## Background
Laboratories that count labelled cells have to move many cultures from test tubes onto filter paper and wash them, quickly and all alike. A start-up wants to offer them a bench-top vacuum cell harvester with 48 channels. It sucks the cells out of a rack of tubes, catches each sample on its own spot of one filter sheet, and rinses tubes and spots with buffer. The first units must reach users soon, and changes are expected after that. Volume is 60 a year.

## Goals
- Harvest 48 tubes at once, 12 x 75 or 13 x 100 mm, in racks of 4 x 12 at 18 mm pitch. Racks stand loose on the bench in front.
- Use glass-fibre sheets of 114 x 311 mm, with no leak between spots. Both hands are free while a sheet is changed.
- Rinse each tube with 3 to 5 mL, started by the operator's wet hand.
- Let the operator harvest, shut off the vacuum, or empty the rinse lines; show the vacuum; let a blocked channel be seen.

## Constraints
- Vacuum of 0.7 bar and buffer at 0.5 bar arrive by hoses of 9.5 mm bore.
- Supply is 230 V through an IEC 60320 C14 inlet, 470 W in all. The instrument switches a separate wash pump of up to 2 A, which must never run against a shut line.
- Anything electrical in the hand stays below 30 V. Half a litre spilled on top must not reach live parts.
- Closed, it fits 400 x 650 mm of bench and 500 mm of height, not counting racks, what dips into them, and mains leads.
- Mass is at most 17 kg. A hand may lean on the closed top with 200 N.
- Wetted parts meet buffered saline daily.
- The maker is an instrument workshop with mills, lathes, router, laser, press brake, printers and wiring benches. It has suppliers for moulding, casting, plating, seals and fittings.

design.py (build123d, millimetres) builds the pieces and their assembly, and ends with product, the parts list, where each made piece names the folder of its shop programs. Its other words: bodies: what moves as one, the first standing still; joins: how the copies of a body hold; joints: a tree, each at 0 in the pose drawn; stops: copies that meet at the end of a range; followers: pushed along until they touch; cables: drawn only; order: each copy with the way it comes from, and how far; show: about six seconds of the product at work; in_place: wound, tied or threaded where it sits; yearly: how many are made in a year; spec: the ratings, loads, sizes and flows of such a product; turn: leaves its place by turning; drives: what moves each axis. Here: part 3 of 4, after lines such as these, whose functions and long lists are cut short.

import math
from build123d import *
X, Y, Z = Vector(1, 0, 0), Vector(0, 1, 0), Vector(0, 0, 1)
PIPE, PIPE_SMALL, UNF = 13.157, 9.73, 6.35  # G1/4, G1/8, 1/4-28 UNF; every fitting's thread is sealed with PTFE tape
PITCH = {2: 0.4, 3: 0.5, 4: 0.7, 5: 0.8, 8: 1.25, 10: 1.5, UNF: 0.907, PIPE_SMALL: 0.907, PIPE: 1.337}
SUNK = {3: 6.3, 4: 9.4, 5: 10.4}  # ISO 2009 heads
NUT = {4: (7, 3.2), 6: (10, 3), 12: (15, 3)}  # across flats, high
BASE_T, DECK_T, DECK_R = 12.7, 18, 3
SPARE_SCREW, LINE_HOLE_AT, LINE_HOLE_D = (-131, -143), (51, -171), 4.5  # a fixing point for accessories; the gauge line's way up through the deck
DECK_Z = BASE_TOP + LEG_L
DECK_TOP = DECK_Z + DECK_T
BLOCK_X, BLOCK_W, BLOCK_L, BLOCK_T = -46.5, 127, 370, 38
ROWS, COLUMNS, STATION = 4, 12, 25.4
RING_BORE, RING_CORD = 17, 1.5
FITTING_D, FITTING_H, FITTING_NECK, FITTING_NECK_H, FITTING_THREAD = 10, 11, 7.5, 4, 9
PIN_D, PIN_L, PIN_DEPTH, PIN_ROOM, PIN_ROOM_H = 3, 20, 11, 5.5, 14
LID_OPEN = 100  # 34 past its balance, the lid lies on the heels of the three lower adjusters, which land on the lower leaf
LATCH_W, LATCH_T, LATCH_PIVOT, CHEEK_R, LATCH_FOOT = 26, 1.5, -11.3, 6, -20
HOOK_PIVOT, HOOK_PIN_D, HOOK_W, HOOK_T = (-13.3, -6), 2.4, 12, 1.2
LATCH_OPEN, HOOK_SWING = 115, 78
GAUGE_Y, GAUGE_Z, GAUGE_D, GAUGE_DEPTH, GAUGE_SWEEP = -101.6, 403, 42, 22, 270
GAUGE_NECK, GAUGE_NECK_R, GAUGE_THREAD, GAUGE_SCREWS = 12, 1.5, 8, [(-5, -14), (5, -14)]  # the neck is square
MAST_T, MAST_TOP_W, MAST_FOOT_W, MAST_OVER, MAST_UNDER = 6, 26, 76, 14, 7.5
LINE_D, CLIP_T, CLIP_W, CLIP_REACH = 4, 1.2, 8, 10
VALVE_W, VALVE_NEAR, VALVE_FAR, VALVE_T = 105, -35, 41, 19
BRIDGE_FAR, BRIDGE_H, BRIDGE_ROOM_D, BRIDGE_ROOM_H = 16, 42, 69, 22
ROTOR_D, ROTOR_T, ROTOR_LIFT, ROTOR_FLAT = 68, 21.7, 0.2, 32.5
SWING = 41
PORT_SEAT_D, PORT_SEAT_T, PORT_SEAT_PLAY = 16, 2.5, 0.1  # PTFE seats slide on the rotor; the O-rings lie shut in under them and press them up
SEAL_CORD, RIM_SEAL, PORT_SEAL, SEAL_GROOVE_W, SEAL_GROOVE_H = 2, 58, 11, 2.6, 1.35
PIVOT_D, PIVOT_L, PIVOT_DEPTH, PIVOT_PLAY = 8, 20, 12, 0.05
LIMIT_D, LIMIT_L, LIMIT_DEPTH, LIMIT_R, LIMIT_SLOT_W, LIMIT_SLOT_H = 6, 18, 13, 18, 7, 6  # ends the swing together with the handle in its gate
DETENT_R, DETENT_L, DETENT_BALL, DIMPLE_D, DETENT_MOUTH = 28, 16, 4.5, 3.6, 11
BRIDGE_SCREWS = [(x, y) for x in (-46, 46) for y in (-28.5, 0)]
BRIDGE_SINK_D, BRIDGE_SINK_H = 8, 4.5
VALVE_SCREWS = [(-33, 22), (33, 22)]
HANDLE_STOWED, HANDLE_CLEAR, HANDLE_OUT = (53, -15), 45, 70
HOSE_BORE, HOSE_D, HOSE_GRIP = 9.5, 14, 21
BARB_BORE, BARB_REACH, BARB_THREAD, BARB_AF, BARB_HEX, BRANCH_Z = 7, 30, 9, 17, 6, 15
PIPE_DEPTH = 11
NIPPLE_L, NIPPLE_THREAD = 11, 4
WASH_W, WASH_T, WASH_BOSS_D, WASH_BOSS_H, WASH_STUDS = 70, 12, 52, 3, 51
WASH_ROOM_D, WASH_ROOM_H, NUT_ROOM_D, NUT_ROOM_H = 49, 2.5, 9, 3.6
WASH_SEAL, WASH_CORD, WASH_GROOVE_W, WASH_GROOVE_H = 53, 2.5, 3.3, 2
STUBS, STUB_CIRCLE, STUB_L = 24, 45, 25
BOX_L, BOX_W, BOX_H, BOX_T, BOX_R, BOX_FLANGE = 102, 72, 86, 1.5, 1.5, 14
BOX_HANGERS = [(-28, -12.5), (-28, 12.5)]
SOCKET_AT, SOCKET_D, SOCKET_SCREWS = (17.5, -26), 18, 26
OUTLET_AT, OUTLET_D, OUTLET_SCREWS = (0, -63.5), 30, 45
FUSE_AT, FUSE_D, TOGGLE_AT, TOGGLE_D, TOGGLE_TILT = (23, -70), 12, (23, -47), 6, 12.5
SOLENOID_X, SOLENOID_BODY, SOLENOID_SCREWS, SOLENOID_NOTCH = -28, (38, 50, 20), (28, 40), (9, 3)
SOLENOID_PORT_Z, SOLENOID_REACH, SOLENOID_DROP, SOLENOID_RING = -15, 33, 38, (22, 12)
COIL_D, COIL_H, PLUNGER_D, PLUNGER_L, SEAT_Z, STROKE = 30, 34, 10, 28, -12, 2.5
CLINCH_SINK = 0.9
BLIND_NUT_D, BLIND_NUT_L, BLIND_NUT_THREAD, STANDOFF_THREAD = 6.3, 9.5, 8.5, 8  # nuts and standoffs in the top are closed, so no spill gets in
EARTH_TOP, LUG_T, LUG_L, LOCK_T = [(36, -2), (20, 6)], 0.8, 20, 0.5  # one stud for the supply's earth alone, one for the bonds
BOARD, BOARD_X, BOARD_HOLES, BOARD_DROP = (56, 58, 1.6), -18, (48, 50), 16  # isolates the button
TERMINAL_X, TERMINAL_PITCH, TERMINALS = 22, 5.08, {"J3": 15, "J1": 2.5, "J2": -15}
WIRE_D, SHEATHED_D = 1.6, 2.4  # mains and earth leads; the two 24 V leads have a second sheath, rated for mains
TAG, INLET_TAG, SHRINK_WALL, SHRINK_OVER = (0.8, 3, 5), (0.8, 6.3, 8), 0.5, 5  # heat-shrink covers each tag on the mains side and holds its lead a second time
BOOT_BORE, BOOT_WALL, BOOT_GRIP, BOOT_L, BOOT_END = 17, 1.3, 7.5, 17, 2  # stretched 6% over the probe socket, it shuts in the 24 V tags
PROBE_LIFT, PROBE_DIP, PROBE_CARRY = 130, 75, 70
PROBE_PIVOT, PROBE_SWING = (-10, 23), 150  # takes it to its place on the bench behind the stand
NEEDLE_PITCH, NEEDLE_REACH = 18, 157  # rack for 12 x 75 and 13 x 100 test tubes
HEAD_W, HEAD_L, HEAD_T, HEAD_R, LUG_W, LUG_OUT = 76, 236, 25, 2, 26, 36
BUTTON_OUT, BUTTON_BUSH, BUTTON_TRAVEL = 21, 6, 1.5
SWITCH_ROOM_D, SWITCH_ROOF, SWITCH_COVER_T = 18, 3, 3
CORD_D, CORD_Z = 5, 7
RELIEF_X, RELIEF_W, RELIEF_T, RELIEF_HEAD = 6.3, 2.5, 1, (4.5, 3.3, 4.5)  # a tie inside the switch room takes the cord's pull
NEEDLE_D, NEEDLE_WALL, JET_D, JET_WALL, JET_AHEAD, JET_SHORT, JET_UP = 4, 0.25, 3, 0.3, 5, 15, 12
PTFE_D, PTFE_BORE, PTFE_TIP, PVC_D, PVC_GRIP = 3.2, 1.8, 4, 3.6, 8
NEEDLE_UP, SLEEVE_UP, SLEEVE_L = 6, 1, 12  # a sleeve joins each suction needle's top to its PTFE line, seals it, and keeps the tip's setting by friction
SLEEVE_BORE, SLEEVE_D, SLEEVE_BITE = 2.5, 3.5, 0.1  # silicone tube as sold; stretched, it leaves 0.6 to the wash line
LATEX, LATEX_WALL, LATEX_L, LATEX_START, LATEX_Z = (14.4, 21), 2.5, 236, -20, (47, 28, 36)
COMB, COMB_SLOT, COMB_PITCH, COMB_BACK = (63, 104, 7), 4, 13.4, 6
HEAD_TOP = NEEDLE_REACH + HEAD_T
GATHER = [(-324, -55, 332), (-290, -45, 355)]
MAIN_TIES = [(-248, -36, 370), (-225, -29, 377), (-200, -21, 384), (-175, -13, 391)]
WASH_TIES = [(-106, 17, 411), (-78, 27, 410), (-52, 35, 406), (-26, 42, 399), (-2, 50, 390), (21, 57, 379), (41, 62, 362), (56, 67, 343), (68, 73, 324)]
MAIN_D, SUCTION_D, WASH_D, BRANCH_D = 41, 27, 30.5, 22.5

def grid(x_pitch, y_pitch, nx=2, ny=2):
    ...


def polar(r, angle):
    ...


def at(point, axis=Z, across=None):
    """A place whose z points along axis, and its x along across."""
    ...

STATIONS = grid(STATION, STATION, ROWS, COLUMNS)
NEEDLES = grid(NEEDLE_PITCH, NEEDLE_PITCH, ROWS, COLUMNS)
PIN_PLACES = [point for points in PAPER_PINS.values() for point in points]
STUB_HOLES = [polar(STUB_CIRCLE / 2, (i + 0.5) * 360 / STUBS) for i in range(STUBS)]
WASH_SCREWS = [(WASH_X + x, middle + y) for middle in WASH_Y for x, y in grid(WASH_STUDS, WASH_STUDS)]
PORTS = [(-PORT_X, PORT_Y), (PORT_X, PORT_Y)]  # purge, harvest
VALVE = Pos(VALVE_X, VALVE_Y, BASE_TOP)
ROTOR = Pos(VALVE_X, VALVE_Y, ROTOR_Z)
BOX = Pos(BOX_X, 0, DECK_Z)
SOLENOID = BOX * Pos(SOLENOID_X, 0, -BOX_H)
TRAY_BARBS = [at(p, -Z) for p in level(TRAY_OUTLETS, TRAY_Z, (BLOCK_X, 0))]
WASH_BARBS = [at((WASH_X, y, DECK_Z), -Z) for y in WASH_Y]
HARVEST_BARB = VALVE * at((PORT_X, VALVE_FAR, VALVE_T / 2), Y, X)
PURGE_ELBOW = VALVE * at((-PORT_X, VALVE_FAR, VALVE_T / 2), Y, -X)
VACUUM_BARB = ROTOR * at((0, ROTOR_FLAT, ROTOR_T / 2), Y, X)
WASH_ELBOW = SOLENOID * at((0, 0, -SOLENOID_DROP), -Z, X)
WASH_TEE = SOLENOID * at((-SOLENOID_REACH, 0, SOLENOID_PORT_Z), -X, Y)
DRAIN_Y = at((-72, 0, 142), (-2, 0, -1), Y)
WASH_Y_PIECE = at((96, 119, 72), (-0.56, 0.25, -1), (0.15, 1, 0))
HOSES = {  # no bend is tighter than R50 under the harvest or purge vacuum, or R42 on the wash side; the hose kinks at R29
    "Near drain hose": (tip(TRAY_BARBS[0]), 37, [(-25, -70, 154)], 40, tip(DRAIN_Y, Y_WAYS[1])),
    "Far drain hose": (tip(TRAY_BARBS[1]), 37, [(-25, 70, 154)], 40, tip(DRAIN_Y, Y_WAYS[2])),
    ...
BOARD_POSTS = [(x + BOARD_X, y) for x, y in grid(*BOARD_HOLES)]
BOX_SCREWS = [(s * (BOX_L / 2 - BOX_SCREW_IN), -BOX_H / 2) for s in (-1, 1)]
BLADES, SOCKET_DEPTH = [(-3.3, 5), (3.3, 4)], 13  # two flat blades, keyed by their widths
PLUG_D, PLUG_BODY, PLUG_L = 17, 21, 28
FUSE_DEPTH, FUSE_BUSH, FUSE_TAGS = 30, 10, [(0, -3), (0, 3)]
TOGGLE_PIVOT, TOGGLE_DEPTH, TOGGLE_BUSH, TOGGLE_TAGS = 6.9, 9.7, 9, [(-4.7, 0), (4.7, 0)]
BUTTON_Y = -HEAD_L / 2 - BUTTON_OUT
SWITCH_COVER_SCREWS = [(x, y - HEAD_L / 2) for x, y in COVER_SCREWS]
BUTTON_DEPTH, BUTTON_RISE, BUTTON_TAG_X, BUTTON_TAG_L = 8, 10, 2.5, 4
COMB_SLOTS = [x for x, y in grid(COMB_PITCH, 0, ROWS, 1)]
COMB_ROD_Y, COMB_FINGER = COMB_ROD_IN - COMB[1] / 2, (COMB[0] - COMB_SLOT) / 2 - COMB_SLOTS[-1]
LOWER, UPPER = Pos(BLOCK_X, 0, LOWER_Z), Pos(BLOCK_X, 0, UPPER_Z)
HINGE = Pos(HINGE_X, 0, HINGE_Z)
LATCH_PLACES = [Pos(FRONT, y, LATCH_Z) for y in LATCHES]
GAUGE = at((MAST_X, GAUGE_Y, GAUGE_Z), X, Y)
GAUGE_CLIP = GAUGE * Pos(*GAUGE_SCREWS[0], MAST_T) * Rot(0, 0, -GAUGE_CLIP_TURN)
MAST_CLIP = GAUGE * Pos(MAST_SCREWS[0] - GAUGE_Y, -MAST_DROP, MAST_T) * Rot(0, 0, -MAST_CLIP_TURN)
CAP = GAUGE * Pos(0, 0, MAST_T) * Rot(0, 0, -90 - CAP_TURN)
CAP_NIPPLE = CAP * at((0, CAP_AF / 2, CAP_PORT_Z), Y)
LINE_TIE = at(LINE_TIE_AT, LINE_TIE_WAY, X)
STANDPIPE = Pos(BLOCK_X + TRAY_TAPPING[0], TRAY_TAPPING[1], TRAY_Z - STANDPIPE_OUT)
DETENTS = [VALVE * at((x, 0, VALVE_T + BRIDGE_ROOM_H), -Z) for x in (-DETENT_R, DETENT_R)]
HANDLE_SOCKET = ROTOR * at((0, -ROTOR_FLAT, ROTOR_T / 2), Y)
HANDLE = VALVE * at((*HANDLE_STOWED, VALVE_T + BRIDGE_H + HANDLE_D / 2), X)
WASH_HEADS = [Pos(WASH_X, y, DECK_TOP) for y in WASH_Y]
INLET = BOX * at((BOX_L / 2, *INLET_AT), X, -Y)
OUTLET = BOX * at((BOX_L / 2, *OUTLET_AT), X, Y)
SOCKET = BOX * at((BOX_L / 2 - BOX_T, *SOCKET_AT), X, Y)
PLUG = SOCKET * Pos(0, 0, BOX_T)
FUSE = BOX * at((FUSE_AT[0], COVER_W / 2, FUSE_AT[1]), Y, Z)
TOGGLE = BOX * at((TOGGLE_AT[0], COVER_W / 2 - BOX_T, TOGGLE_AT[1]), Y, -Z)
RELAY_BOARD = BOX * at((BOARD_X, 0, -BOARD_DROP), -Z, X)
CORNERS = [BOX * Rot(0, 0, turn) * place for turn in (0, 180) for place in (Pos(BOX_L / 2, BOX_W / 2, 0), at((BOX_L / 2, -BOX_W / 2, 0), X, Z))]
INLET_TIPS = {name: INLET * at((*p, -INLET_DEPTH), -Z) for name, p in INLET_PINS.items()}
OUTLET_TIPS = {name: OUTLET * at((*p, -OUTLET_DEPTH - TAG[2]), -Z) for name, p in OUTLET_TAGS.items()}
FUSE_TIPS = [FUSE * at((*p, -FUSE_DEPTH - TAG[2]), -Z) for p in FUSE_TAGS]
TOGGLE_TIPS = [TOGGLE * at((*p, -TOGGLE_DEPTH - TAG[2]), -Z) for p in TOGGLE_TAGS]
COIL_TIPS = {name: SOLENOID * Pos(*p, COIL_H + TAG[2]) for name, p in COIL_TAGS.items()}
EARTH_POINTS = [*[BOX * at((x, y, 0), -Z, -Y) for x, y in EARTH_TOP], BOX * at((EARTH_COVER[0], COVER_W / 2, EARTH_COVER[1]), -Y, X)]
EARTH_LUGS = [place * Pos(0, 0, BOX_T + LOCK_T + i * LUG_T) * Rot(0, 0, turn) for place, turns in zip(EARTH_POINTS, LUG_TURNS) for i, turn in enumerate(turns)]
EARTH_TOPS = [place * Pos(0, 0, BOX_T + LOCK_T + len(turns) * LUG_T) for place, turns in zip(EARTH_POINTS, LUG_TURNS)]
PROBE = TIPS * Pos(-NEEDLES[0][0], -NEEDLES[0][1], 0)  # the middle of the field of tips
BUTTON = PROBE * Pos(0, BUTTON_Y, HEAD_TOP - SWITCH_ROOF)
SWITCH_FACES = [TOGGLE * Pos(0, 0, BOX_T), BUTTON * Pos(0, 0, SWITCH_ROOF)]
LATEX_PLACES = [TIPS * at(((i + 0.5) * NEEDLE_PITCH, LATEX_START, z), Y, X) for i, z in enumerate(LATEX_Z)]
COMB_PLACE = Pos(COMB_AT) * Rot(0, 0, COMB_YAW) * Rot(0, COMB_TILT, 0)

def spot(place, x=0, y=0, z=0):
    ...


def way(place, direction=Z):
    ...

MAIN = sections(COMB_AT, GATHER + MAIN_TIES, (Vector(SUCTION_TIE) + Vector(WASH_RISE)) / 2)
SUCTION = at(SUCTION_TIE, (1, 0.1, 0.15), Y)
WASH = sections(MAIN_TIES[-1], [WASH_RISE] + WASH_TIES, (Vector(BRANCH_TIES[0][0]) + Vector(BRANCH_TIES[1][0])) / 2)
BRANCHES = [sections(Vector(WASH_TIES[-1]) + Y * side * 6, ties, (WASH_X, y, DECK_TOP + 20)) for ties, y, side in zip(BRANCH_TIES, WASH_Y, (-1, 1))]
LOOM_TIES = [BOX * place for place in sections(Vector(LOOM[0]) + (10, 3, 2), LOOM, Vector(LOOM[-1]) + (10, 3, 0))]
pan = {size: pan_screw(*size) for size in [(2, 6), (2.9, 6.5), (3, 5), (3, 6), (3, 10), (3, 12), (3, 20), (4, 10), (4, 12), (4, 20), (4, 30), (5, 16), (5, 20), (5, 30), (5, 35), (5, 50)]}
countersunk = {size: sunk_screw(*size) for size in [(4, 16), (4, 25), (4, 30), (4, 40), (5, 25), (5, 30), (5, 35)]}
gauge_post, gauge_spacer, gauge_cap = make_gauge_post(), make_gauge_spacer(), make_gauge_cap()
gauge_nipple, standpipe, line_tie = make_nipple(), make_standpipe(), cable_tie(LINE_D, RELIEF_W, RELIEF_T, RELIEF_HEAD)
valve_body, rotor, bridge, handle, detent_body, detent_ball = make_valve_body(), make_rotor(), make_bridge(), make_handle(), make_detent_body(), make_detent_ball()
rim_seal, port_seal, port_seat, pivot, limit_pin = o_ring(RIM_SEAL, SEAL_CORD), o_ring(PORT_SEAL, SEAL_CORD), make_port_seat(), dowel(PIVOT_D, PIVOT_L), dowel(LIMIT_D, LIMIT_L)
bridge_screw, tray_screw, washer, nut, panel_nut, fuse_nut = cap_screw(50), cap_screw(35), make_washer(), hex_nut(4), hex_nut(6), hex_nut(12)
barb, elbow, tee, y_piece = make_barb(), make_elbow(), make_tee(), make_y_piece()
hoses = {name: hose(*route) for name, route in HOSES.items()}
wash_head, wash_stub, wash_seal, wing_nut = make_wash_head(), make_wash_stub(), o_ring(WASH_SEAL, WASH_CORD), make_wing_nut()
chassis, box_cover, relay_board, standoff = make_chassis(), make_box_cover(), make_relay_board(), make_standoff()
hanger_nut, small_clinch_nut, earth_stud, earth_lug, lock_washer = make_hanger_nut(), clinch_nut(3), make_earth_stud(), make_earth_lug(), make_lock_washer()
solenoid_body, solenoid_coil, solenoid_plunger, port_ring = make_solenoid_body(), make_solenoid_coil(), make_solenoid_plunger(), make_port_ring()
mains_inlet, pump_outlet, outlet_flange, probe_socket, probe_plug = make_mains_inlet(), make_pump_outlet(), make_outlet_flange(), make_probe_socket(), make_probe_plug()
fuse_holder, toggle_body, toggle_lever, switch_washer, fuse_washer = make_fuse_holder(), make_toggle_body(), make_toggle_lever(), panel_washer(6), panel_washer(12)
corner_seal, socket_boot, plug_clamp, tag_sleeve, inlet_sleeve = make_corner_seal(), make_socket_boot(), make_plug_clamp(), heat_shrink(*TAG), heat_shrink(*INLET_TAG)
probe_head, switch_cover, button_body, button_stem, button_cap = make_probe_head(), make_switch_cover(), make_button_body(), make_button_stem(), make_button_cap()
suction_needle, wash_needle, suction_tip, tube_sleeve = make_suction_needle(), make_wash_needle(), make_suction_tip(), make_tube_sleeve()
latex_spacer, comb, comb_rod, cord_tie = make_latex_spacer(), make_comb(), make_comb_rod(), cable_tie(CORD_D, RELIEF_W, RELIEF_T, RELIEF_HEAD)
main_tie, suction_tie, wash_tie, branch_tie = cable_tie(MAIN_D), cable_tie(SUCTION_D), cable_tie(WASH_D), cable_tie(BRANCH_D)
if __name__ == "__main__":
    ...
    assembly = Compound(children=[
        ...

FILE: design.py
        GAUGE * Pos(*GAUGE_SCREWS[1], MAST_T) * pan[3, 12],  # Gauge screw-2
        CAP * gauge_cap,  # Gauge cap-1
        CAP_NIPPLE * gauge_nipple,  # Gauge nipple-1
        STANDPIPE * standpipe,  # Gauge standpipe-1
        LINE_TIE * line_tie,  # Line tie-1
        VALVE * valve_body,  # Valve body-1
        VALVE * Pos(0, 0, VALVE_T - PIVOT_DEPTH) * pivot,  # Valve pivot-1
        VALVE * Pos(0, 0, VALVE_T + (ROTOR_LIFT - SEAL_GROOVE_H) / 2) * rim_seal,  # Rim O-ring-1
        *[VALVE * Pos(x, y, VALVE_T - PORT_SEAT_T + (ROTOR_LIFT - SEAL_GROOVE_H) / 2) * port_seal for x, y in PORTS],  # Port O-ring
        *[VALVE * Pos(x, y, VALVE_T - PORT_SEAT_T + ROTOR_LIFT) * port_seat for x, y in PORTS],  # Port seat
        ROTOR * rotor,  # Valve rotor-1
        ROTOR * Pos(LIMIT_R, 0, ROTOR_T - LIMIT_DEPTH) * limit_pin,  # Limit pin-1
        VALVE * Pos(0, 0, VALVE_T) * bridge,  # Valve bridge-1
        *[VALVE * Pos(x, y, VALVE_T + BRIDGE_H - BRIDGE_SINK_H) * bridge_screw for x, y in BRIDGE_SCREWS],  # Bridge screw
        *[place * detent_body for place in DETENTS],  # Detent body
        *[place * detent_ball for place in DETENTS],  # Detent ball
        *[VALVE * at((x, y, -BASE_T), -Z) * countersunk[5, 25] for x, y in VALVE_SCREWS],  # Valve screw
        HANDLE * handle,  # Valve handle-1
        *[place * barb for place in (VACUUM_BARB, HARVEST_BARB, *TRAY_BARBS, *WASH_BARBS)],  # Hose barb
        *[place * elbow for place in (PURGE_ELBOW, WASH_ELBOW)],  # Hose elbow
        WASH_TEE * tee,  # Hose tee-1
        *[place * y_piece for place in (DRAIN_Y, WASH_Y_PIECE)],  # Y connector
        Pos() * hoses["Near drain hose"],  # Near drain hose-1
        Pos() * hoses["Far drain hose"],  # Far drain hose-1
        Pos() * hoses["Harvest hose"],  # Harvest hose-1
        Pos() * hoses["Purge hose"],  # Purge hose-1
        Pos() * hoses["Wash hose"],  # Wash hose-1
        Pos() * hoses["Near wash head hose"],  # Near wash head hose-1
        Pos() * hoses["Far wash head hose"],  # Far wash head hose-1
        *[place * wash_head for place in WASH_HEADS],  # Wash head
        *[place * Pos(0, 0, WASH_GROOVE_H / 2) * wash_seal for place in WASH_HEADS],  # Wash head O-ring
        *[place * Pos(x, y, WASH_ROOM_H) * wash_stub for place in WASH_HEADS for x, y in STUB_HOLES],  # Wash stub
        *[at((x, y, DECK_Z), -Z) * countersunk[4, 40] for x, y in WASH_SCREWS],  # Wash head stud
        *[Pos(x, y, DECK_TOP) * nut for x, y in WASH_SCREWS],  # Stud nut
        *[Pos(x, y, DECK_TOP + WASH_T) * Rot(0, 0, 60 if i % 4 in (1, 2) else 120) * wing_nut for i, (x, y) in enumerate(WASH_SCREWS)],  # Wing nut
        BOX * chassis,  # Box chassis-1
        *[place * corner_seal for place in CORNERS],  # Corner seal
        BOX * Pos(0, 0, -BOX_H) * box_cover,  # Box cover-1

        *[BOX * at((x, s * BOX_W / 2, z), Y * s) * pan[2.9, 6.5] for x, z in BOX_SCREWS for s in (-1, 1)],  # Box screw
        *[BOX * at((x, y, -BOX_T), -Z) * hanger_nut for x, y in BOX_HANGERS],  # Hanger nut
        *[BOX * Pos(x, y, DECK_T) * countersunk[4, 25] for x, y in BOX_HANGERS],  # Hanger screw
        *[BOX * at((x, y, 0), -Z) * standoff for x, y in BOARD_POSTS],  # Board standoff
        RELAY_BOARD * relay_board,  # Relay board-1
        *[RELAY_BOARD * Pos(x, y, BOARD[2]) * pan[3, 6] for x, y in grid(*BOARD_HOLES)],  # Board screw
        *[place * earth_stud for place in EARTH_POINTS[:2]],  # Earth stud
        EARTH_POINTS[2] * Rot(180, 0, 0) * pan[4, 10],  # Earth screw-1
        *[place * earth_lug for place in EARTH_LUGS],  # Earth lug
        *[place * lock_washer for point, top in zip(EARTH_POINTS, EARTH_TOPS) for place in (point * Pos(0, 0, BOX_T), top)],  # Lock washer
        *[place * Pos(0, 0, LOCK_T) * nut for place in EARTH_TOPS],  # Earth nut
        INLET * mains_inlet,  # Mains inlet-1
        *[OUTLET * at((x, y, -BOX_T), -Z) * small_clinch_nut for x, y in grid(OUTLET_SCREWS, 0, 2, 1)],  # Outlet nut
        OUTLET * pump_outlet,  # Pump outlet-1
        OUTLET * outlet_flange,  # Outlet flange-1
        *[OUTLET * Pos(x, y, 1) * pan[3, 5] for x, y in grid(OUTLET_SCREWS, 0, 2, 1)],  # Outlet screw
        SOCKET * probe_socket,  # Probe socket-1
        *[SOCKET * Pos(x, y, BOX_T) * pan[3, 5] for x, y in grid(0, SOCKET_SCREWS, 1, 2)],  # Socket screw
        SOCKET * Pos(0, 0, BOX_T - SOCKET_DEPTH + BOOT_GRIP) * socket_boot,  # Socket boot-1
        PLUG * probe_plug,  # Probe plug-1
        PLUG * plug_clamp,  # Plug clamp-1
        FUSE * fuse_holder,  # Fuse holder-1
        FUSE * at((0, 0, -BOX_T), -Z) * fuse_washer,  # Fuse holder washer-1
        FUSE * at((0, 0, -BOX_T - LOCK_T), -Z) * fuse_nut,  # Fuse holder nut-1
        TOGGLE * toggle_body,  # Mains switch-1
        TOGGLE * toggle_lever,  # Mains switch lever-1
        *[place * switch_washer for place in SWITCH_FACES],  # Panel washer
        *[place * Pos(0, 0, LOCK_T) * panel_nut for place in SWITCH_FACES],  # Panel nut
        *[place * inlet_sleeve for place in INLET_TIPS.values()],  # Inlet sleeve
        *[place * tag_sleeve for place in (*OUTLET_TIPS.values(), *FUSE_TIPS, *TOGGLE_TIPS, *COIL_TIPS.values())],  # Tag sleeve
        *[place * Rot(0, 0, 90) * line_tie for place in LOOM_TIES],  # Loom tie
        SOLENOID * solenoid_body,  # Solenoid valve body-1
        SOLENOID * solenoid_coil,  # Solenoid coil-1
        SOLENOID * solenoid_plunger,  # Solenoid plunger-1
        *[place * Rot(180, 0, 0) * port_ring for place in (WASH_ELBOW, WASH_TEE)],  # Port ring
        *[SOLENOID * Pos(x, y, BOX_T) * small_clinch_nut for x, y in grid(*SOLENOID_SCREWS)],  # Solenoid nut
        *[SOLENOID * at((x, y, SOLENOID_NOTCH[1] - SOLENOID_BODY[2]), -Z) * pan[3, 20] for x, y in grid(*SOLENOID_SCREWS)],  # Solenoid screw
        PROBE * Pos(0, 0, NEEDLE_REACH) * probe_head,  # Probe head-1
        *[PROBE * Pos(x, y, PTFE_TIP) * suction_needle for x, y in NEEDLES],  # Suction needle
        *[PROBE * Pos(x, y - JET_AHEAD, JET_SHORT) * wash_needle for x, y in NEEDLES],  # Wash needle
        *[PROBE * Pos(x, y, HEAD_TOP + NEEDLE_UP) * tube_sleeve for x, y in NEEDLES],  # Tube sleeve
        *[PROBE * Pos(x, y, 0) * suction_tip for x, y in NEEDLES],  # Suction tip
        PROBE * Pos(0, -HEAD_L / 2, NEEDLE_REACH - SWITCH_COVER_T) * switch_cover,  # Switch cover-1
        *[PROBE * at((x, y, NEEDLE_REACH - SWITCH_COVER_T), -Z) * pan[3, 10] for x, y in SWITCH_COVER_SCREWS],  # Switch cover screw
        BUTTON * button_body,  # Wash button-1
        BUTTON * Pos(0, 0, BUTTON_RISE) * button_stem,  # Wash button stem-1
        BUTTON * Pos(0, 0, BUTTON_RISE) * button_cap,  # Wash button cap-1
        PROBE * at((RELIEF_X, BUTTON_Y, NEEDLE_REACH + CORD_Z), X, -Z) * cord_tie,  # Cord tie-1
        *[place * latex_spacer for place in LATEX_PLACES],  # Latex spacer
        COMB_PLACE * comb,  # Tube comb-1
        COMB_PLACE * at((COMB[0] / 2, COMB_ROD_Y, 0), X) * comb_rod,  # Comb rod-1
        *[place * Rot(0, 0, 240) * main_tie for place in MAIN[len(GATHER):]],  # Main tie
        SUCTION * Rot(0, 0, 240) * suction_tie,  # Suction tie-1
        *[place * Rot(0, 0, 165) * wash_tie for place in WASH[1:]],  # Wash tie
        *[place * Rot(0, 0, 130) * branch_tie for branch in BRANCHES for place in branch],  # Branch tie
    ])


# ---------------------------------------------------------------- tubes and wires
def through(body, point, direction):
    return [body, [round(v, 2) for v in Vector(point)], [round(v, 3) for v in Vector(direction).normalized()]]


def packed(rings, groups, by=1):
    """Places for tubes in a round bundle, ring by ring (count, radius, first angle, arc), sorted into rows."""
    places = sorted((polar(r, first + arc * i / n) for n, r, first, arc in rings for i in range(n)), key=lambda p: -p[1] if by else p[0])
    size = len(places) // groups
    return [p for g in range(groups) for p in sorted(places[g * size:(g + 1) * size], key=lambda p: p[0] if by else -p[1])]


def rings_of(counts, radii):
    return [(n, r, 7 * n, 360) for n, r in zip(counts, radii)]


CORD_ANGLE = 215
SUCTION_PLACES = packed(rings_of((3, 9, 15, 21), (1.9, 5.1, 8.3, 11.5)), ROWS)
MANTLE_PLACES = packed([(22, 15, CORD_ANGLE + 20, 335), (26, 18.5, CORD_ANGLE + 18, 337)], ROWS)
WASH_PLACES = packed(rings_of((3, 9, 15, 21), (2.2, 5.8, 9.5, 13.2)), ROWS)
BRANCH_PLACES = packed(rings_of((2, 8, 14), (1.9, 5.5, 9.2)), ROWS)


def up_the_probe(start, row, slot_place, place):
    """From a needle's top through the comb and the main bundle."""
    y = (slot_place - COLUMNS + 0.5) * (PVC_D + 0.05)
    points = [through("probe", start, way(PROBE)), through("probe", spot(COMB_PLACE, COMB_SLOTS[row], y, -6), way(COMB_PLACE)), through("probe", spot(COMB_PLACE, COMB_SLOTS[row], y, 6), way(COMB_PLACE))]
    for section, (wide, high) in zip(MAIN, [(1.7, 1.2), (1.2, 1.1)] + [(1, 1)] * len(MAIN_TIES)):
        points.append(through("probe", spot(section, place[0] * wide, place[1] * high), way(section)))
    return points


def suction_line(n):
    row, column = divmod(n, COLUMNS)
    start, end = spot(SUCTION, *SUCTION_PLACES[(ROWS - 1 - row) * COLUMNS + column]), spot(UPPER, *STATIONS[n], BLOCK_T + FITTING_NECK_H + FITTING_H)
    chord = Vector(end.X - start.X, end.Y - start.Y, 0)
    crown = Vector(start.X + 0.72 * chord.X, start.Y + 0.6 * chord.Y, end.Z + 24 + 2.5 * row + 0.07 * abs(chord.Y))
    return up_the_probe(spot(PROBE, *NEEDLES[n], HEAD_TOP + SLEEVE_UP + SLEEVE_L), row, 2 * column + 1, SUCTION_PLACES[n]) + [
        through("probe", start, way(SUCTION)), through("lid", crown, Vector(0.6 * chord.X, chord.Y, -0.2 * chord.length)), through("lid", end, -Z), through("lid", end - Z * FITTING_H, -Z)]


def wash_line(n):
    """Soft PVC of 2.4 bore, pushed over a wash needle and over a stub."""
    row, column = divmod(n, COLUMNS)
    head, k = divmod(column, COLUMNS // 2)
    place = BRANCH_PLACES[row * COLUMNS // 2 + k]
    rank = sorted(BRANCH_PLACES, key=lambda p: math.atan2(p[0], p[1]) % math.tau).index(place)
    x, y = NEEDLES[n]
    return up_the_probe(spot(PROBE, x, y - JET_AHEAD, HEAD_TOP + JET_UP - PVC_GRIP), row, 2 * column, MANTLE_PLACES[n]) + [
        *[through("lid" if i else "probe", spot(section, *WASH_PLACES[n]), way(section)) for i, section in enumerate(WASH)],
        *[through("frame", spot(section, *place), way(section)) for section in BRANCHES[head]],
        through("frame", spot(WASH_HEADS[head], *STUB_HOLES[rank], WASH_ROOM_H + STUB_L), -Z), through("frame", spot(WASH_HEADS[head], *STUB_HOLES[rank], WASH_ROOM_H + STUB_L - PVC_GRIP), -Z)]


def button_cord():
    r = MAIN_D / 2 - CORD_D / 2 - 0.2
    return [through("probe", spot(PROBE, RELIEF_X - RELIEF_W, BUTTON_Y, NEEDLE_REACH + CORD_Z), way(PROBE, X)), through("probe", spot(PROBE, LUG_W / 2 + 6, BUTTON_Y, NEEDLE_REACH + CORD_Z), way(PROBE, X)),
            through("probe", (-298, -186, 186), (0, 0.55, 0.8)), through("probe", (-302, -140, 248), (0, 0.6, 0.8)), through("probe", (-297, -90, 314), (0.3, 0.6, 0.7)),
            *[through("probe", spot(section, *polar(r, CORD_ANGLE)), way(section)) for section in MAIN[len(GATHER):]],
            through("probe", (-134, -24, 400), (0.8, 0.25, 0.45)),
            *[through("lid", spot(section, *polar(WASH_D / 2 + 5, 215)), way(section)) for section in WASH[1:5]],
            through("lid", (17, 42, 368), (0.7, 0.3, -0.6)), through("frame", (44, 64, 322), (0.3, 0, -0.9)), through("frame", (66, 51, 291), (0.8, -0.4, -0.4)),
            through("frame", (98, 47, 285), (0.8, 0.45, -0.1)), through("frame", (116, 92, 286), (0, 1, 0.1)), through("frame", (94, 130, 300), (-0.9, 0.2, 0.2)),
            through("frame", (62, 100, 296), (0, -1, -0.2)), through("frame", (70, 48, 276), (0.6, -0.7, -0.4)),
            through("frame", (135, 20, 232), (0.9, -0.1, -0.3)), through("frame", (182, 48, 236), (0.5, 0.86, 0)),
            through("frame", (204, 76, 192), (0, 0, -1)), through("frame", (212, 44, 156), (-0.2, -1, 0.1)),  # down beside the eave, and up to the plug from below
            through("frame", spot(PLUG, z=PLUG_L), -X), through("frame", spot(PLUG, z=10), -X)]


def button_core(side):
    """From the cord's end to one of the button's tags."""
    z = NEEDLE_REACH + CORD_Z
    return [through("probe", spot(PROBE, RELIEF_X - RELIEF_W, BUTTON_Y + side, z), way(PROBE, -X)), through("probe", spot(BUTTON, side * BUTTON_TAG_X, 0, -BUTTON_DEPTH - BUTTON_TAG_L), way(PROBE))]


def gauge_line():
    return [through("frame", spot(STANDPIPE), -Z), through("frame", (-12, -131, 205), (0.45, -0.2, -0.85)), through("frame", (8, -142, 184), (0.75, -0.45, -0.45)), through("frame", (34, -160, 180), (0.8, -0.55, 0.2)),
            through("frame", (*LINE_HOLE_AT, DECK_Z), Z), through("frame", (*LINE_HOLE_AT, DECK_TOP), Z),
            *[through("frame", spot(LINE_TIE, z=side * RELIEF_W / 2), way(LINE_TIE)) for side in (-1, 1)],  # from here to the lower clip it is free, and bends no tighter than R12 as the lid opens
            *[through("lid", spot(clip, -CLIP_REACH, side * CLIP_W / 2, LINE_D / 2 + CLIP_T), way(clip, Y)) for clip in (MAST_CLIP, GAUGE_CLIP) for side in (-1, 1)],
            through("lid", (55, -119, 413), (-0.4, -0.6, 0.7)), through("lid", (4, -136, 389), (-0.5, 0.4, -0.7)), through("lid", (21, -74, 374), (0.7, 0.7, -0.1)),
            through("lid", (57, -59, 378), (0.9, -0.4, 0.1)), through("lid", spot(CAP_NIPPLE, z=NIPPLE_L), -way(CAP_NIPPLE))]


def leaving(place, straight, side=0):
    """A lead's end, which runs straight along z as far as it is held; two that share a tag lie side by side."""
    return [(spot(place, 0, side * WIRE_D / 2, z), way(place)) for z in (0, straight)]


def terminal(name, side):
    return leaving(RELAY_BOARD * at((TERMINAL_X, TERMINALS[name] + side * TERMINAL_PITCH / 2, BOARD[2] + 3), X), 5)


def tag(place, side=0):
    return leaving(place, SHRINK_OVER, side)


def lug(n):
    return leaving(EARTH_LUGS[n] * at((LUG_L - 8, 0, 2.2), X), 4)


def via(point, direction):
    return [(spot(BOX, *point), direction)]


def loom(n):
    return [(spot(place, *grid(WIRE_D, WIRE_D)[n]), way(place)) for place in LOOM_TIES]


def wire(colour, route, end, d=WIRE_D):
    return {"d": d, "finish": colour + " plastic", "through": [through("frame", *p) for p in route] + [through("frame", point, -direction) for point, direction in end[::-1]]}


socket_tag = [leaving(SOCKET * at((x, 0, BOX_T - SOCKET_DEPTH - TAG[2]), -Z), BOOT_L - BOOT_GRIP - TAG[2]) for x, width in BLADES]
WIRES = [
    wire("brown", tag(INLET_TIPS["L"]) + via((15, -9, -27), (-0.5, -0.3, -0.8)) + via((10, -16, -35), (-0.5, -0.6, -0.6)) + loom(2) + via((15, -13, -73), (0.8, 0.3, 0.6)), tag(FUSE_TIPS[0])),
    wire("brown", tag(FUSE_TIPS[1]) + via((24, -13, -65), (-0.4, -0.3, 0.9)) + via((19, -1, -53), (-0.2, 1.1, 0.3)), tag(TOGGLE_TIPS[1])),
    wire("brown", terminal("J1", 1) + via((17, -6, -26), (0.3, -0.2, -0.9)) + via((12, -14, -37), (-0.5, -0.5, -0.7)) + loom(3)
         + via((12, -12, -65), (0.4, 0.5, 0.8)) + via((18, 0, -51), (0.4, 0.7, 0.6)), tag(TOGGLE_TIPS[0])),
    wire("brown", terminal("J3", -1) + via((16, -12, -25), (0.4, 0.1, -0.9)) + via((18, -10, -54), (0.2, 0.1, -1)), tag(OUTLET_TIPS["L"])),
    wire("brown", terminal("J3", 1) + via((17, -18, -28), (0.1, -0.1, -1.1)) + loom(0)
         + via((12, -15, -73), (0.1, 1.1, 0.5)) + via((2, 2, -47), (-0.3, 0.5, 1)) + via((-12, 4, -35), (-1.1, -0.1, -0.4)), tag(COIL_TIPS["L"])),
    wire("blue", tag(INLET_TIPS["N"], -1) + via((11, -23, -29), (-0.4, -0.2, -0.9)) + via((19, -15, -51), (0.1, 0.4, -0.8)), tag(OUTLET_TIPS["N"], 1)),
    wire("blue", tag(INLET_TIPS["N"], 1) + via((12, -21, -13), (-0.1, 0.4, 0.9)) + via((19, -4, -9), (0.1, 0.7, -0.7)), terminal("J1", -1)),
    wire("blue", tag(OUTLET_TIPS["N"], -1) + via((17, -13, -50), (-0.7, -0.5, 0.5)) + loom(1)
         + via((12, -13, -69), (-0.2, 0.9, 0.5)) + via((2, -10, -49), (-0.3, 0.3, 0.9)) + via((-13, -6, -35), (-0.9, 0.4, -0.4)), tag(COIL_TIPS["N"])),
    wire("green", tag(INLET_TIPS["E"]) + via((14, -20, -29), (-0.2, -0.8, -0.1)) + via((16, -31, -15), (0.5, 0, 1)) + via((30, -27, -8), (0.6, 0.5, 0.6)), lug(0)),
    wire("green", lug(1) + via((19, -17, -9), (-0.2, -0.3, -0.8)) + via((17, -7, -22), (0.1, 1, -0.3)) + via((19, 1, -39), (-0.1, 0.1, -1)), tag(OUTLET_TIPS["E"])),
    wire("green", lug(2) + via((26, 30, -3), (1.1, 0.3, 0.2)) + via((43, 31, -10), (0.1, -0.1, -1.3)), lug(3)),
    wire("green", lug(4) + via((-9, 22, -36), (-0.7, -0.4, -0.3)) + via((-20, 14, -35), (-1, -0.6, -0.4)), tag(COIL_TIPS["E"])),
    wire("red", terminal("J2", 1), socket_tag[0], SHEATHED_D),
    wire("black", terminal("J2", -1), socket_tag[1], SHEATHED_D),
]


# ---------------------------------------------------------------- product
def copies(name, count, first=1):
    return [f"{name}-{i}" for i in range(first, first + count)]


def made(name, material, finish, **more):
    return {name: {"folder": name.lower().replace(" ", "_"), "material": material, "finish": finish, **more}}


def bought(names, what, material, finish, **more):
    return {name: {"bought": what, "material": material, "finish": finish, **more} for name in names.split(", ")}


def thread(male, d, start, end, pitch=None):
    return {"male": male, "d": d, "pitch": pitch or PITCH[d], "from": list(start), "to": list(end)}


def pan_head(names, d, length):
    return bought(names, f"slotted pan head screw ISO 1580 M{d}x{length}, A2", STEEL, BRIGHT, threads=[thread(True, d, (0, 0, 0), (0, 0, -length))])


def flat_head(names, d, length):
    return bought(names, f"slotted countersunk screw ISO 2009 M{d}x{length}, A2", STEEL, BRIGHT, threads=[thread(True, d, (0, 0, (d - SUNK[d]) / 2), (0, 0, -length))])


def standard(names, what, finish="stainless steel"):
    return {name: {"bought": what, "finish": finish} for name in names.split(", ")}


def put(names, origin=Z, travel=40):
    return {"put": [names] if isinstance(names, str) else names, "from": list(Vector(origin)), "travel": travel}


def group(name, steps, origin=Z, travel=80):
    return [{"group": name, "steps": steps}, put("@" + name, origin, travel)]


def joint(name, kind, on, point, axis, span, **more):
    return {"name": name, "type": kind, "on": on, "moves": more.pop("moves", name), "at": list(Vector(point)), "axis": list(Vector(axis)), "range": span, **more}


def handle_swing():
    """The one turn that takes the handle from the bridge into line with its socket, just clear of it: a point on its axis, the axis and the angle."""
    start, step = HANDLE.position, HANDLE_SOCKET.position - Y * HANDLE_CLEAR - HANDLE.position
    axis = (Y - X).cross(step).normalized()
    axis = axis if axis.Z > 0 else -axis
    angle = (X - axis * axis.X).get_angle(Y - axis * axis.Y)
    return start + step / 2 + axis.cross(step) / 2 / math.tan(math.radians(angle / 2)), axis, angle


HANDLE_PIVOT, HANDLE_AXIS, HANDLE_TURN = handle_swing()
STEEL, BRIGHT, ACETAL, ALU, SHEET = "stainless steel 304", "stainless steel", "acetal (POM)", "aluminium 6061-T6", "aluminium 5052-H32"
NYLON, WHITE, BLACK = "#e4dfc6 plastic", "#f1efea plastic", "black plastic"
N = ROWS * COLUMNS
LATCH = "adjustable over-centre draw latch 75 x 26, concealed sprung hook with setting screw, black steel, 900 N"  # the screw sets the front squeeze; the hook is drawn in one piece
GAUGE_NAME = "back-entry vacuum gauge 42, -1 to 0 bar, G1/8"
SOLENOID_NAME = "solenoid valve 2/2, normally closed, G1/4, 230 V AC 8 W, class I with earth tag"
OUTLET_NAME = "flanged round mains outlet socket, two poles and earth, 250 V 10 A"
TOGGLE_NAME = "miniature mains toggle switch M6, flatted bush, single pole, 3 A 250 V"
BUTTON_NAME = "miniature push button switch M6, momentary, sealed, 24 V 1 A"
PLUG_NAME = "two-pin keyed plug with cord clamp, 24 V 1 A"
DETENT_NAME = "ball plunger M8 x 16, slot, locking patch, stainless, 15 to 30 N"
PIPE_MALE = [thread(True, PIPE, (0, 0, 0), (0, 0, -BARB_THREAD))]
HOSE_ENDS = {"Near drain hose": ("Hose barb-3", "Y connector-1"), "Far drain hose": ("Hose barb-4", "Y connector-1"), "Harvest hose": ("Y connector-1", "Hose barb-2"),
             "Purge hose": ("Hose elbow-1", "Hose tee-1"), "Wash hose": ("Hose tee-1", "Y connector-2"),
             "Near wash head hose": ("Hose barb-5", "Y connector-2"), "Far wash head hose": ("Hose barb-6", "Y connector-2")}
SLEEVES = {"Mains inlet-1": copies("Inlet sleeve", 3), "Pump outlet-1": copies("Tag sleeve", 3), "Fuse holder-1": copies("Tag sleeve", 2, 4), "Mains switch-1": copies("Tag sleeve", 2, 6),
           "Solenoid coil-1": copies("Tag sleeve", 3, 8)}
LATCHES_OPEN = {f"latch {i}": LATCH_OPEN for i in (1, 2, 3)}
PROBE_UP, PROBE_ALONG = way(PROBE), way(PROBE, Y)
SPACERS_OUT = {f"spacer {i}": -PROBE_ALONG * (LATEX_L + 10) - PROBE_UP * (place.position.Z - LATEX[1] / 2) for i, place in enumerate(LATEX_PLACES, 1)}

# Supply: 230 V AC from the C14 inlet; its line goes through the 3 A time-lag fuse and the toggle to the board's J1. The toggle cuts all, and starts no motor.
# The board's potted supply gives 24 V DC, 125 mA, isolated: J2, probe socket, plug, grey two-core cord, wash button, relay coil (17 mA).
# The relay's 16 A contact feeds J3, and so the wash pump's outlet (up to 2 A, 12 A at the start) and the solenoid coil (8 W): the pump runs only while the valve is open.
# The vacuum source has a supply of its own. Earth: inlet to the first stud; second stud to outlet and cover; cover to solenoid.
# The 24 V side is doubly insulated from the mains leads by its sheaths and the socket's boot, and its 0 V is earthed through a standoff of the board.
product = {
    "name": "48-channel cell harvester",
    "yearly": 60,
    "pieces": {
        **made("Base", "acrylic", "clear"), **made("Deck", "acrylic", "clear"), **made("Leg", "PA6", NYLON), **made("Post", "PA6", NYLON),
        **made("Rating plate", SHEET, "black paint"),
        **made("Lower block", "acrylic", "clear"), **made("Upper block", "acrylic", "clear"), **made("Guard bar", "acrylic", "clear"),
        **made("Collection manifold", "acrylic", "clear"), **made("Gasket", "foam", "#5a2a22 rubber"),  # closed-cell silicone sponge
        **made("Lower hinge leaf", STEEL, BRIGHT), **made("Upper hinge leaf", STEEL, BRIGHT), **made("Hinge pin", STEEL, BRIGHT),
        **made("Upper adjuster", ALU, "aluminium"), **made("Lower adjuster", ALU, "aluminium"), **made("Lid stop", "PA6", NYLON),
        **made("Gauge post", "acrylic", "clear"), **made("Gauge spacer", "stainless steel 303", BRIGHT), **made("Gauge cap", "brass C360", "nickel plated"), **made("Gauge standpipe", STEEL, BRIGHT),
        **made("Valve body", "acrylic", "clear"), **made("Valve rotor", "acrylic", "clear"), **made("Port seat", "PTFE", WHITE),
        **made("Valve bridge", ACETAL, WHITE), **made("Valve handle", "aluminium 7075-T6", "aluminium"),
        **made("Wash head", "acrylic", "clear"), **made("Wash stub", STEEL, BRIGHT),
        **made("Box chassis", SHEET, "black paint"), **made("Box cover", SHEET, "black paint"), **made("Relay board", "FR4", "green plastic"),
        **made("Probe head", "PVC", WHITE), **made("Switch cover", ACETAL, WHITE),
        **made("Suction needle", STEEL, BRIGHT), **made("Wash needle", STEEL, BRIGHT),
        **made("Tube comb", "acrylic", "clear"),
        **bought("Comb rod", f"nylon threaded rod M3x{COMB[0]}, slotted end", "PA6", WHITE, threads=[thread(True, 3, (0, 0, 0), (0, 0, -COMB[0]))]),
        **bought("Suction tip", "PTFE tube 3.2 x 1.8", "PTFE", "#eef0f6 plastic"),
        **bought("Tube sleeve", f"silicone tube {SLEEVE_BORE} x {SLEEVE_D}, cut to {SLEEVE_L}", "silicone", "#ece5cc rubber"),
        **bought("Foot", "rubber foot 18 x 5, screw hole M4", "rubber", "black rubber"),
        **bought("Screen", "woven stainless mesh disc 16", "stainless steel 316", BRIGHT, grams=0.5),
        **bought("Inlet fitting", "compression tube fitting 1/4-28 UNF for 3.2 mm tube", "PP", WHITE, threads=[thread(True, UNF, (0, 0, 0), (0, 0, -FITTING_THREAD))]),
        # All O-rings are nitrile of 50 Shore A; those of the valve are greased.
        **standard("Station O-ring", f"ORING {RING_BORE}x{RING_CORD}", "black rubber"), **standard("Rim O-ring", f"ORING {RIM_SEAL}x{SEAL_CORD}", "black rubber"),
        **standard("Port O-ring", f"ORING {PORT_SEAL}x{SEAL_CORD}", "black rubber"), **standard("Wash head O-ring", f"ORING {WASH_SEAL}x{WASH_CORD}", "black rubber"),
        **bought("Latch bracket, Latch lever, Latch hook", LATCH, STEEL, "blackened steel"),
        **bought("Strike", "catch plate for draw latch, 18 wide, stainless", STEEL, BRIGHT),
        **bought("Gauge case", GAUGE_NAME, "mild steel S235", "black paint", grams=62,
                 threads=[thread(True, PIPE_SMALL, (0, 0, MAST_T - 0.5), (0, 0, MAST_T + GAUGE_THREAD)), *[thread(False, 3, (x, y, 0), (x, y, -8)) for x, y in GAUGE_SCREWS]]),
        **bought("Gauge dial", GAUGE_NAME, "aluminium", "white paint"), **bought("Gauge pointer", GAUGE_NAME, "aluminium", "black paint"), **bought("Gauge glass", GAUGE_NAME, "PC", "clear"),
        **bought("Upper line clip", "nylon P-clip 4 mm, M3", "PA6", NYLON), **bought("Lower line clip", "nylon P-clip 4 mm, M5", "PA6", NYLON),
        **bought("Gauge nipple", "hose barb fitting M5, hose 2.5 mm, straight, nickel-plated brass", "brass", "nickel plated", threads=[thread(True, 5, (0, 0, 0), (0, 0, -NIPPLE_THREAD))]),
        **bought("Detent body", DETENT_NAME, STEEL, BRIGHT, threads=[thread(True, 8, (0, 0, -DETENT_L), (0, 0, 0))]), **bought("Detent ball", DETENT_NAME, "hardened steel", BRIGHT),
        **bought("Hose barb", "nylon hose barb fitting G1/4, hose 9.5 mm, straight", "PA6", NYLON, threads=PIPE_MALE),
        **bought("Hose elbow", "nylon hose barb fitting G1/4, hose 9.5 mm, elbow", "PA6", NYLON, threads=PIPE_MALE),
        **bought("Hose tee", "nylon hose barb fitting G1/4, hose 9.5 mm, branch tee", "PA6", NYLON, threads=PIPE_MALE),
        **bought("Y connector", "nylon Y hose connector, hose 9.5 mm", "PA6", NYLON),
        **bought(", ".join(HOSES), "clear PVC hose 9.5 x 14, 75 Shore A, for vacuum", "TPE", "#dcd6c0 plastic", tube=HOSE_D),  # TPE stands for plasticised PVC
        **bought("Latex spacer", "latex rubber tube 13 x 18", "rubber NR", "#d2bf9e rubber"),
        **bought("Solenoid valve body", SOLENOID_NAME, "PP", NYLON,
                 threads=[thread(False, PIPE, (0, 0, -SOLENOID_DROP), (0, 0, PIPE_DEPTH - SOLENOID_DROP)), thread(False, PIPE, (-SOLENOID_REACH, 0, SOLENOID_PORT_Z), (PIPE_DEPTH - SOLENOID_REACH, 0, SOLENOID_PORT_Z))]),
        **bought("Solenoid coil", SOLENOID_NAME, "copper", BLACK, grams=110), **bought("Solenoid plunger", SOLENOID_NAME, "stainless steel 430", BRIGHT), **bought("Port ring", SOLENOID_NAME, STEEL, BRIGHT),
        **bought("Mains inlet", "IEC appliance inlet C14, 10 A, snap-in, 1.5 mm panel", "PA6", BLACK, grams=11),
        **bought("Pump outlet", OUTLET_NAME, "bakelite", BLACK, grams=28), **bought("Outlet flange", OUTLET_NAME, "mild steel S235", "zinc steel"),
        **bought("Probe socket", "two-pin keyed panel socket, 24 V 1 A", "PA6", BLACK, grams=8, threads=[thread(False, 3, (x, y, 0), (x, y, -3)) for x, y in grid(0, SOCKET_SCREWS, 1, 2)]),
        **bought("Probe plug", PLUG_NAME, "PA6", BLACK, grams=11), **bought("Plug clamp", PLUG_NAME, "mild steel S235", "zinc steel"),
        **bought("Socket boot", "insulating boot for a round panel socket 18, 300 V", "silicone", "black rubber"),
        **bought("Tag sleeve", "adhesive-lined heat-shrink sleeve 4.8, 600 V, 125 C", "TPE", "black rubber"), **bought("Inlet sleeve", "adhesive-lined heat-shrink sleeve 6.4, 600 V, 125 C", "TPE", "black rubber"),
        **bought("Corner seal", "black neutral-cure silicone sealant", "silicone", "black rubber"),  # the flanges of inlet and outlet are bedded in it too
        **bought("Panel washer", "toothed panel lock washer 6.4 x 11, A2", STEEL, BRIGHT), **bought("Fuse holder washer", "toothed panel lock washer 12.4 x 18, A2", STEEL, BRIGHT),
        **bought("Fuse holder", "panel fuse holder M12, flatted bush, with 3 A 250 V time-lag fuse 5 x 20", "bakelite", BLACK, grams=12, threads=[thread(True, FUSE_D, (0, 0, 0), (0, 0, -FUSE_BUSH), 1)]),
        **bought("Fuse holder nut", "panel nut M12x1", "brass", "nickel plated", threads=[thread(False, FUSE_D, (0, 0, 0), (0, 0, NUT[12][1]), 1)]),
        **bought("Mains switch", TOGGLE_NAME, "brass", "nickel plated", grams=4, threads=[thread(True, TOGGLE_D, (0, 0, 0), (0, 0, TOGGLE_BUSH), 0.75)]), **bought("Mains switch lever", TOGGLE_NAME, "brass", "chrome"),
        **bought("Wash button", BUTTON_NAME, "brass", "nickel plated", grams=5, threads=[thread(True, BUTTON_BUSH, (0, 0, 0), (0, 0, BUTTON_RISE), 0.75)]),
        **bought("Wash button stem", BUTTON_NAME, "brass", "nickel plated"), **bought("Wash button cap", "push-on button cap 9 mm", "PA6", BLACK),
        **bought("Earth lug", "crimp ring terminal M4, 0.5-1.5 mm2", "copper", "tin"), **bought("Lock washer", "toothed lock washer DIN 6797 A 4.3, A2", STEEL, BRIGHT),
        **bought("Main tie, Suction tie, Wash tie, Branch tie", "natural nylon cable tie, 4.8 wide", "PA6", "#ece5cc plastic"), **bought("Cord tie, Line tie, Loom tie", "natural nylon cable tie, 2.5 wide", "PA6", "#ece5cc plastic"),

        **pan_head("Plate screw", 2, 6), **pan_head("Outlet screw, Socket screw", 3, 5), **pan_head("Board screw", 3, 6), **pan_head("Strike screw, Switch cover screw", 3, 10), **pan_head("Gauge screw", 3, 12),
        **pan_head("Solenoid screw", 3, 20), **pan_head("Earth screw", 4, 10), **pan_head("Foot screw, Latch screw", 4, 12), **pan_head("Lower adjuster screw", 4, 20),
        **pan_head("Pressure screw", 4, 30), **pan_head("Lower leaf screw, Upper leaf screw", 5, 16), **pan_head("Holder screw", 5, 20),
        **pan_head("Upper adjuster screw", 5, 30), **pan_head("Stop screw, Post screw", 5, 35), **pan_head("Gauge post screw", 5, 50),
        **flat_head("Spare screw", 4, 16), **flat_head("Hanger screw", 4, 25),  # the hangers' heads are bedded in silicone
        **flat_head("Guard screw", 4, 30), **flat_head("Wash head stud", 4, 40), **flat_head("Valve screw", 5, 25), **flat_head("Base screw", 5, 30), **flat_head("Deck screw", 5, 35),
        **bought("Box screw", "slotted pan head tapping screw ISO 1481 2.9x6.5, A2", STEEL, BRIGHT, threads=[thread(True, 2.9, (0, 0, 0), (0, 0, -6.5), -1.1)]),
        **standard("Bridge screw", "ISO4762 M4x50"), **standard("Manifold screw", "ISO4762 M4x35"), **standard("Post stud", "ROD M5x35"),
        **standard("Post washer", "ISO7089 M5"), **standard("Adjuster nut, Stud nut, Earth nut", "ISO4032 M4"), **standard("Wing nut", "DIN315 M4"), **standard("Panel nut", "ISO4035 M6x0.75", "nickel plated"),
        **standard("Paper pin", f"ISO2338 {PIN_D}x{PIN_L}"), **standard("Valve pivot", f"ISO2338 {PIVOT_D}x{PIVOT_L}"), **standard("Limit pin", f"ISO2338 {LIMIT_D}x{LIMIT_L}"),
        **standard("Solenoid nut, Outlet nut", "CLINCH M3"), **standard("Earth stud", "STUD M4x10"),
        **bought("Hanger nut", "closed-end self-clinching nut M4, stainless", STEEL, BRIGHT, threads=[thread(False, 4, (0, 0, -CLINCH_SINK), (0, 0, BLIND_NUT_THREAD))]),
        **bought("Board standoff", f"blind self-clinching standoff M3x{BOARD_DROP}, stainless", STEEL, BRIGHT, threads=[thread(False, 3, (0, 0, BOARD_DROP), (0, 0, BOARD_DROP - STANDOFF_THREAD))]),
    },
    "bodies": {
        "frame": ["Base-1"],
        "lid": ["Upper block-1", *copies("Station O-ring", N), *copies("Inlet fitting", N), "Guard bar-1", "Guard screw-1", "Upper hinge leaf-1", *copies("Upper leaf screw", 4),
                *copies("Upper adjuster", 3), *copies("Lower adjuster", 3), *copies("Upper adjuster screw", 6), *copies("Lower adjuster screw", 6), *copies("Adjuster nut", 6), *copies("Pressure screw", 3),
                *copies("Strike", 3), *copies("Strike screw", 6), *copies("Gauge spacer", 2), "Gauge post-1", *copies("Gauge post screw", 2), "Lower line clip-1", "Upper line clip-1",
                "Gauge case-1", "Gauge dial-1", "Gauge glass-1", *copies("Gauge screw", 2), "Gauge cap-1", "Gauge nipple-1", *copies("Wash tie", len(WASH_TIES))],
        **{f"latch {i}": [f"Latch lever-{i}"] for i in (1, 2, 3)},
        **{f"hook {i}": [f"Latch hook-{i}"] for i in (1, 2, 3)},
        "pointer": ["Gauge pointer-1"],
        "rotor": ["Valve rotor-1", "Limit pin-1", "Hose barb-1"],
        "handle": ["Valve handle-1"],
        **{f"detent {i}": [f"Detent ball-{i}"] for i in (1, 2)},
        "plunger": ["Solenoid plunger-1"],
        "toggle": ["Mains switch lever-1"],
        "probe": ["Probe head-1", *copies("Suction needle", N), *copies("Wash needle", N), *copies("Tube sleeve", N), *copies("Suction tip", N), "Switch cover-1", *copies("Switch cover screw", 2),
                  "Wash button-1", "Panel washer-2", "Panel nut-2", "Cord tie-1", "Tube comb-1", "Comb rod-1", *copies("Main tie", len(MAIN_TIES)), "Suction tie-1"],
        "button": ["Wash button stem-1", "Wash button cap-1"],
        **{f"spacer {i}": [f"Latex spacer-{i}"] for i in (1, 2, 3)},
    },
    "joins": [
        ["Valve pivot-1", "Valve body-1", "glue"], ["Limit pin-1", "Valve rotor-1", "glue"], ["Gauge standpipe-1", "Collection manifold-1", "glue"],
        ["Mains inlet-1", "Box chassis-1", "snap"], ["Wash button cap-1", "Wash button stem-1", "press"],
        ["Hinge pin-1", "Lower hinge leaf-1", "crimp"],  # one knuckle is pinched on the pin, and drawn round like the others
        ["Probe plug-1", "Probe socket-1", "press"],  # the socket's spring contacts hold it
        *[[c, "Lower block-1", "press"] for c in copies("Screen", N)],
        *[[c, "Lower block-1", "glue"] for c in copies("Paper pin", len(PIN_PLACES))],
        *[[c, "Upper block-1", "glue"] for c in copies("Station O-ring", N)],  # three dabs of epoxy in the groove's outer corner back up its grip; the sealing floor stays bare, and a worn ring is hooked out
        *[[c, f"Wash head-{1 + i // STUBS}", "glue"] for i, c in enumerate(copies("Wash stub", 2 * STUBS))],
        *[[c, "Probe head-1", "glue"] for c in copies("Suction needle", N) + copies("Wash needle", N)],  # slid in by hand and set in epoxy, standing on a stepped plate
        *[[f"Tube sleeve-{i}", f"{name}-{i}", "press"] for i in range(1, N + 1) for name in ("Suction needle", "Suction tip")],  # stretched over both
        ["Socket boot-1", "Probe socket-1", "press"], *[[c, "Box chassis-1", "glue"] for c in copies("Corner seal", len(CORNERS))],
        *[[c, part, "glue"] for part, sleeves in SLEEVES.items() for c in sleeves],
        # The sheet flows into a groove in each self-clinching shank; the shanks are drawn plain
        *[[c, "Box chassis-1", "press"] for c in copies("Hanger nut", 2) + copies("Outlet nut", 2) + copies("Board standoff", 4) + copies("Earth stud", 2)],
        *[[c, "Box cover-1", "press"] for c in copies("Solenoid nut", 4)],
        *[[name + "-1", end, "press"] for name, ends in HOSE_ENDS.items() for end in ends],  # stretched over the barbs
    ],
    "joints": [
        joint("block", "hinge", "frame", HINGE.position, Y, [0, LID_OPEN], moves="lid", after=LATCHES_OPEN, holds_by="hand"),
        # Each hook pulls with 225 N, 0.7 past its lever's pivot, and so keeps the lever shut
        *[joint(f"latch {i}", "hinge", "frame", spot(place, LATCH_PIVOT), -Y, [0, LATCH_OPEN], holds_by=[f"Latch lever-{i}", f"Latch bracket-{i}"]) for i, place in enumerate(LATCH_PLACES, 1)],
        *[joint(f"hook {i}", "hinge", f"latch {i}", spot(place, HOOK_PIVOT[0], 0, HOOK_PIVOT[1]), Y, [0, HOOK_SWING]) for i, place in enumerate(LATCH_PLACES, 1)],
        joint("gauge", "hinge", "lid", spot(GAUGE, z=4 - GAUGE_DEPTH), -X, [0, GAUGE_SWEEP], moves="pointer", holds_by="load"),
        joint("valve", "hinge", "frame", ROTOR.position, Z, [-SWING, SWING], moves="rotor", holds_by=["Valve rotor-1", "Rim O-ring-1"]),
        # The handle is carried to the rotor by hand and screwed in
        joint("handle", "turn-slide", "rotor", HANDLE_PIVOT, -Y, {"slide": [-HANDLE_CLEAR, HANDLE_OUT], "turn": [0, HANDLE_TURN]}, about=list(HANDLE_AXIS), after={"handle.slide": HANDLE_OUT}, loose=True),
        *[joint(f"detent {i}", "slide", "frame", place.position, Z, [0, 1.2]) for i, place in enumerate(DETENTS, 1)],
        joint("wash valve", "slide", "frame", spot(SOLENOID, z=SEAT_Z), Z, [0, STROKE], moves="plunger"),
        joint("power", "hinge", "frame", spot(TOGGLE, z=TOGGLE_PIVOT), way(TOGGLE, Y), [0, 2 * TOGGLE_TILT], moves="toggle", holds_by=["Mains switch lever-1", "Mains switch-1"]),
        # The probe has no bearing: it hangs on its tubes and goes where the hand takes it. The slide is its dip into the rack.
        joint("probe", "turn-slide", "frame", (*PROBE_PIVOT, DECK_TOP), PROBE_UP, {"slide": [0, PROBE_LIFT], "turn": [0, PROBE_SWING]}, about=list(Z), after={"probe.slide": PROBE_CARRY}, loose=True),
        joint("wash button", "slide", "probe", BUTTON.position, -PROBE_UP, [0, BUTTON_TRAVEL], moves="button", holds_by="hand"),
        # The latex tubes are packing: they stick between the needles, and are pulled out onto the bench before work.
        *[joint(name, "slide", "frame", place.position, pull.normalized(), [0, round(pull.length)], loose=True) for (name, pull), place in zip(SPACERS_OUT.items(), LATEX_PLACES)],
    ],
    "followers": [
        *[{"joint": f"hook {i}", "between": [f"Latch hook-{i}", f"Strike-{i}"], "toward": 1} for i in (1, 2, 3)],
        *[{"joint": f"detent {i}", "between": [f"Detent ball-{i}", "Valve rotor-1"], "toward": -1} for i in (1, 2)],
    ],
    "stops": [{"joint": "block", "at": LID_OPEN, "between": ["Lower adjuster-2", "Lower hinge leaf-1"]},
              *[{"joint": "valve", "at": angle, "between": ["Limit pin-1", "Valve bridge-1"]} for angle in (-SWING, SWING)]],
    "drives": [{"joint": "wash valve", "by": ["Solenoid coil-1", "Solenoid plunger-1"], "rated": 15, "peak": 25, "speed": 100}],
    "cables": [  # the 96 lines and the gauge line are tubes for liquid and vacuum; the earth bond to the box's cover is drawn without its 80 mm of slack
        *[{"d": PTFE_D, "finish": "#eef0f6 plastic", "through": suction_line(n)} for n in range(N)],
        *[{"d": PVC_D, "finish": "#e6dfc8 plastic", "through": wash_line(n)} for n in range(N)],
        {"d": CORD_D, "finish": "#3c3c40 rubber", "through": button_cord()},
        *[{"d": 1.2, "finish": colour, "through": button_core(side)} for side, colour in ((-1, "red plastic"), (1, BLACK))],
        {"d": LINE_D, "finish": "#e6dfc8 plastic", "through": gauge_line()},
        *WIRES,
    ],
    "order": [
        put("Base-1"), put("Rating plate-1"), put(copies("Plate screw", 4)), put(copies("Foot", 4), -Z), put(copies("Foot screw", 4), -Z),
        *group("valve", [
            put("Valve body-1"), put("Valve pivot-1"), put(["Rim O-ring-1", *copies("Port O-ring", 2)]), put(copies("Port seat", 2)), put("Hose elbow-1", Y), put("Hose barb-2", Y),
            *group("rotor", [put("Valve rotor-1"), put("Limit pin-1"), put("Hose barb-1", Y)]),
            put("Valve bridge-1"), put(copies("Bridge screw", 4), Z, 60), *[put([f"Detent body-{i}", f"Detent ball-{i}"]) for i in (1, 2)]]),
        put(copies("Valve screw", 2), -Z), put("Valve handle-1"), put(copies("Leg", 4)), put(copies("Base screw", 4), -Z),
        *group("deck", [
            put("Deck-1"), put("Spare screw-1"), put(copies("Holder screw", 4), X), put(copies("Hose barb", 2, 5), -Z), put(copies("Wash head stud", 8), -Z, 50), put(copies("Stud nut", 8)),
            *[step for i in (1, 2) for step in group(f"wash head {i}", [put(f"Wash head-{i}"), put(copies("Wash stub", STUBS, 1 + STUBS * (i - 1)), Z, 14), put(f"Wash head O-ring-{i}", -Z)])],
            put(copies("Wing nut", 8)),
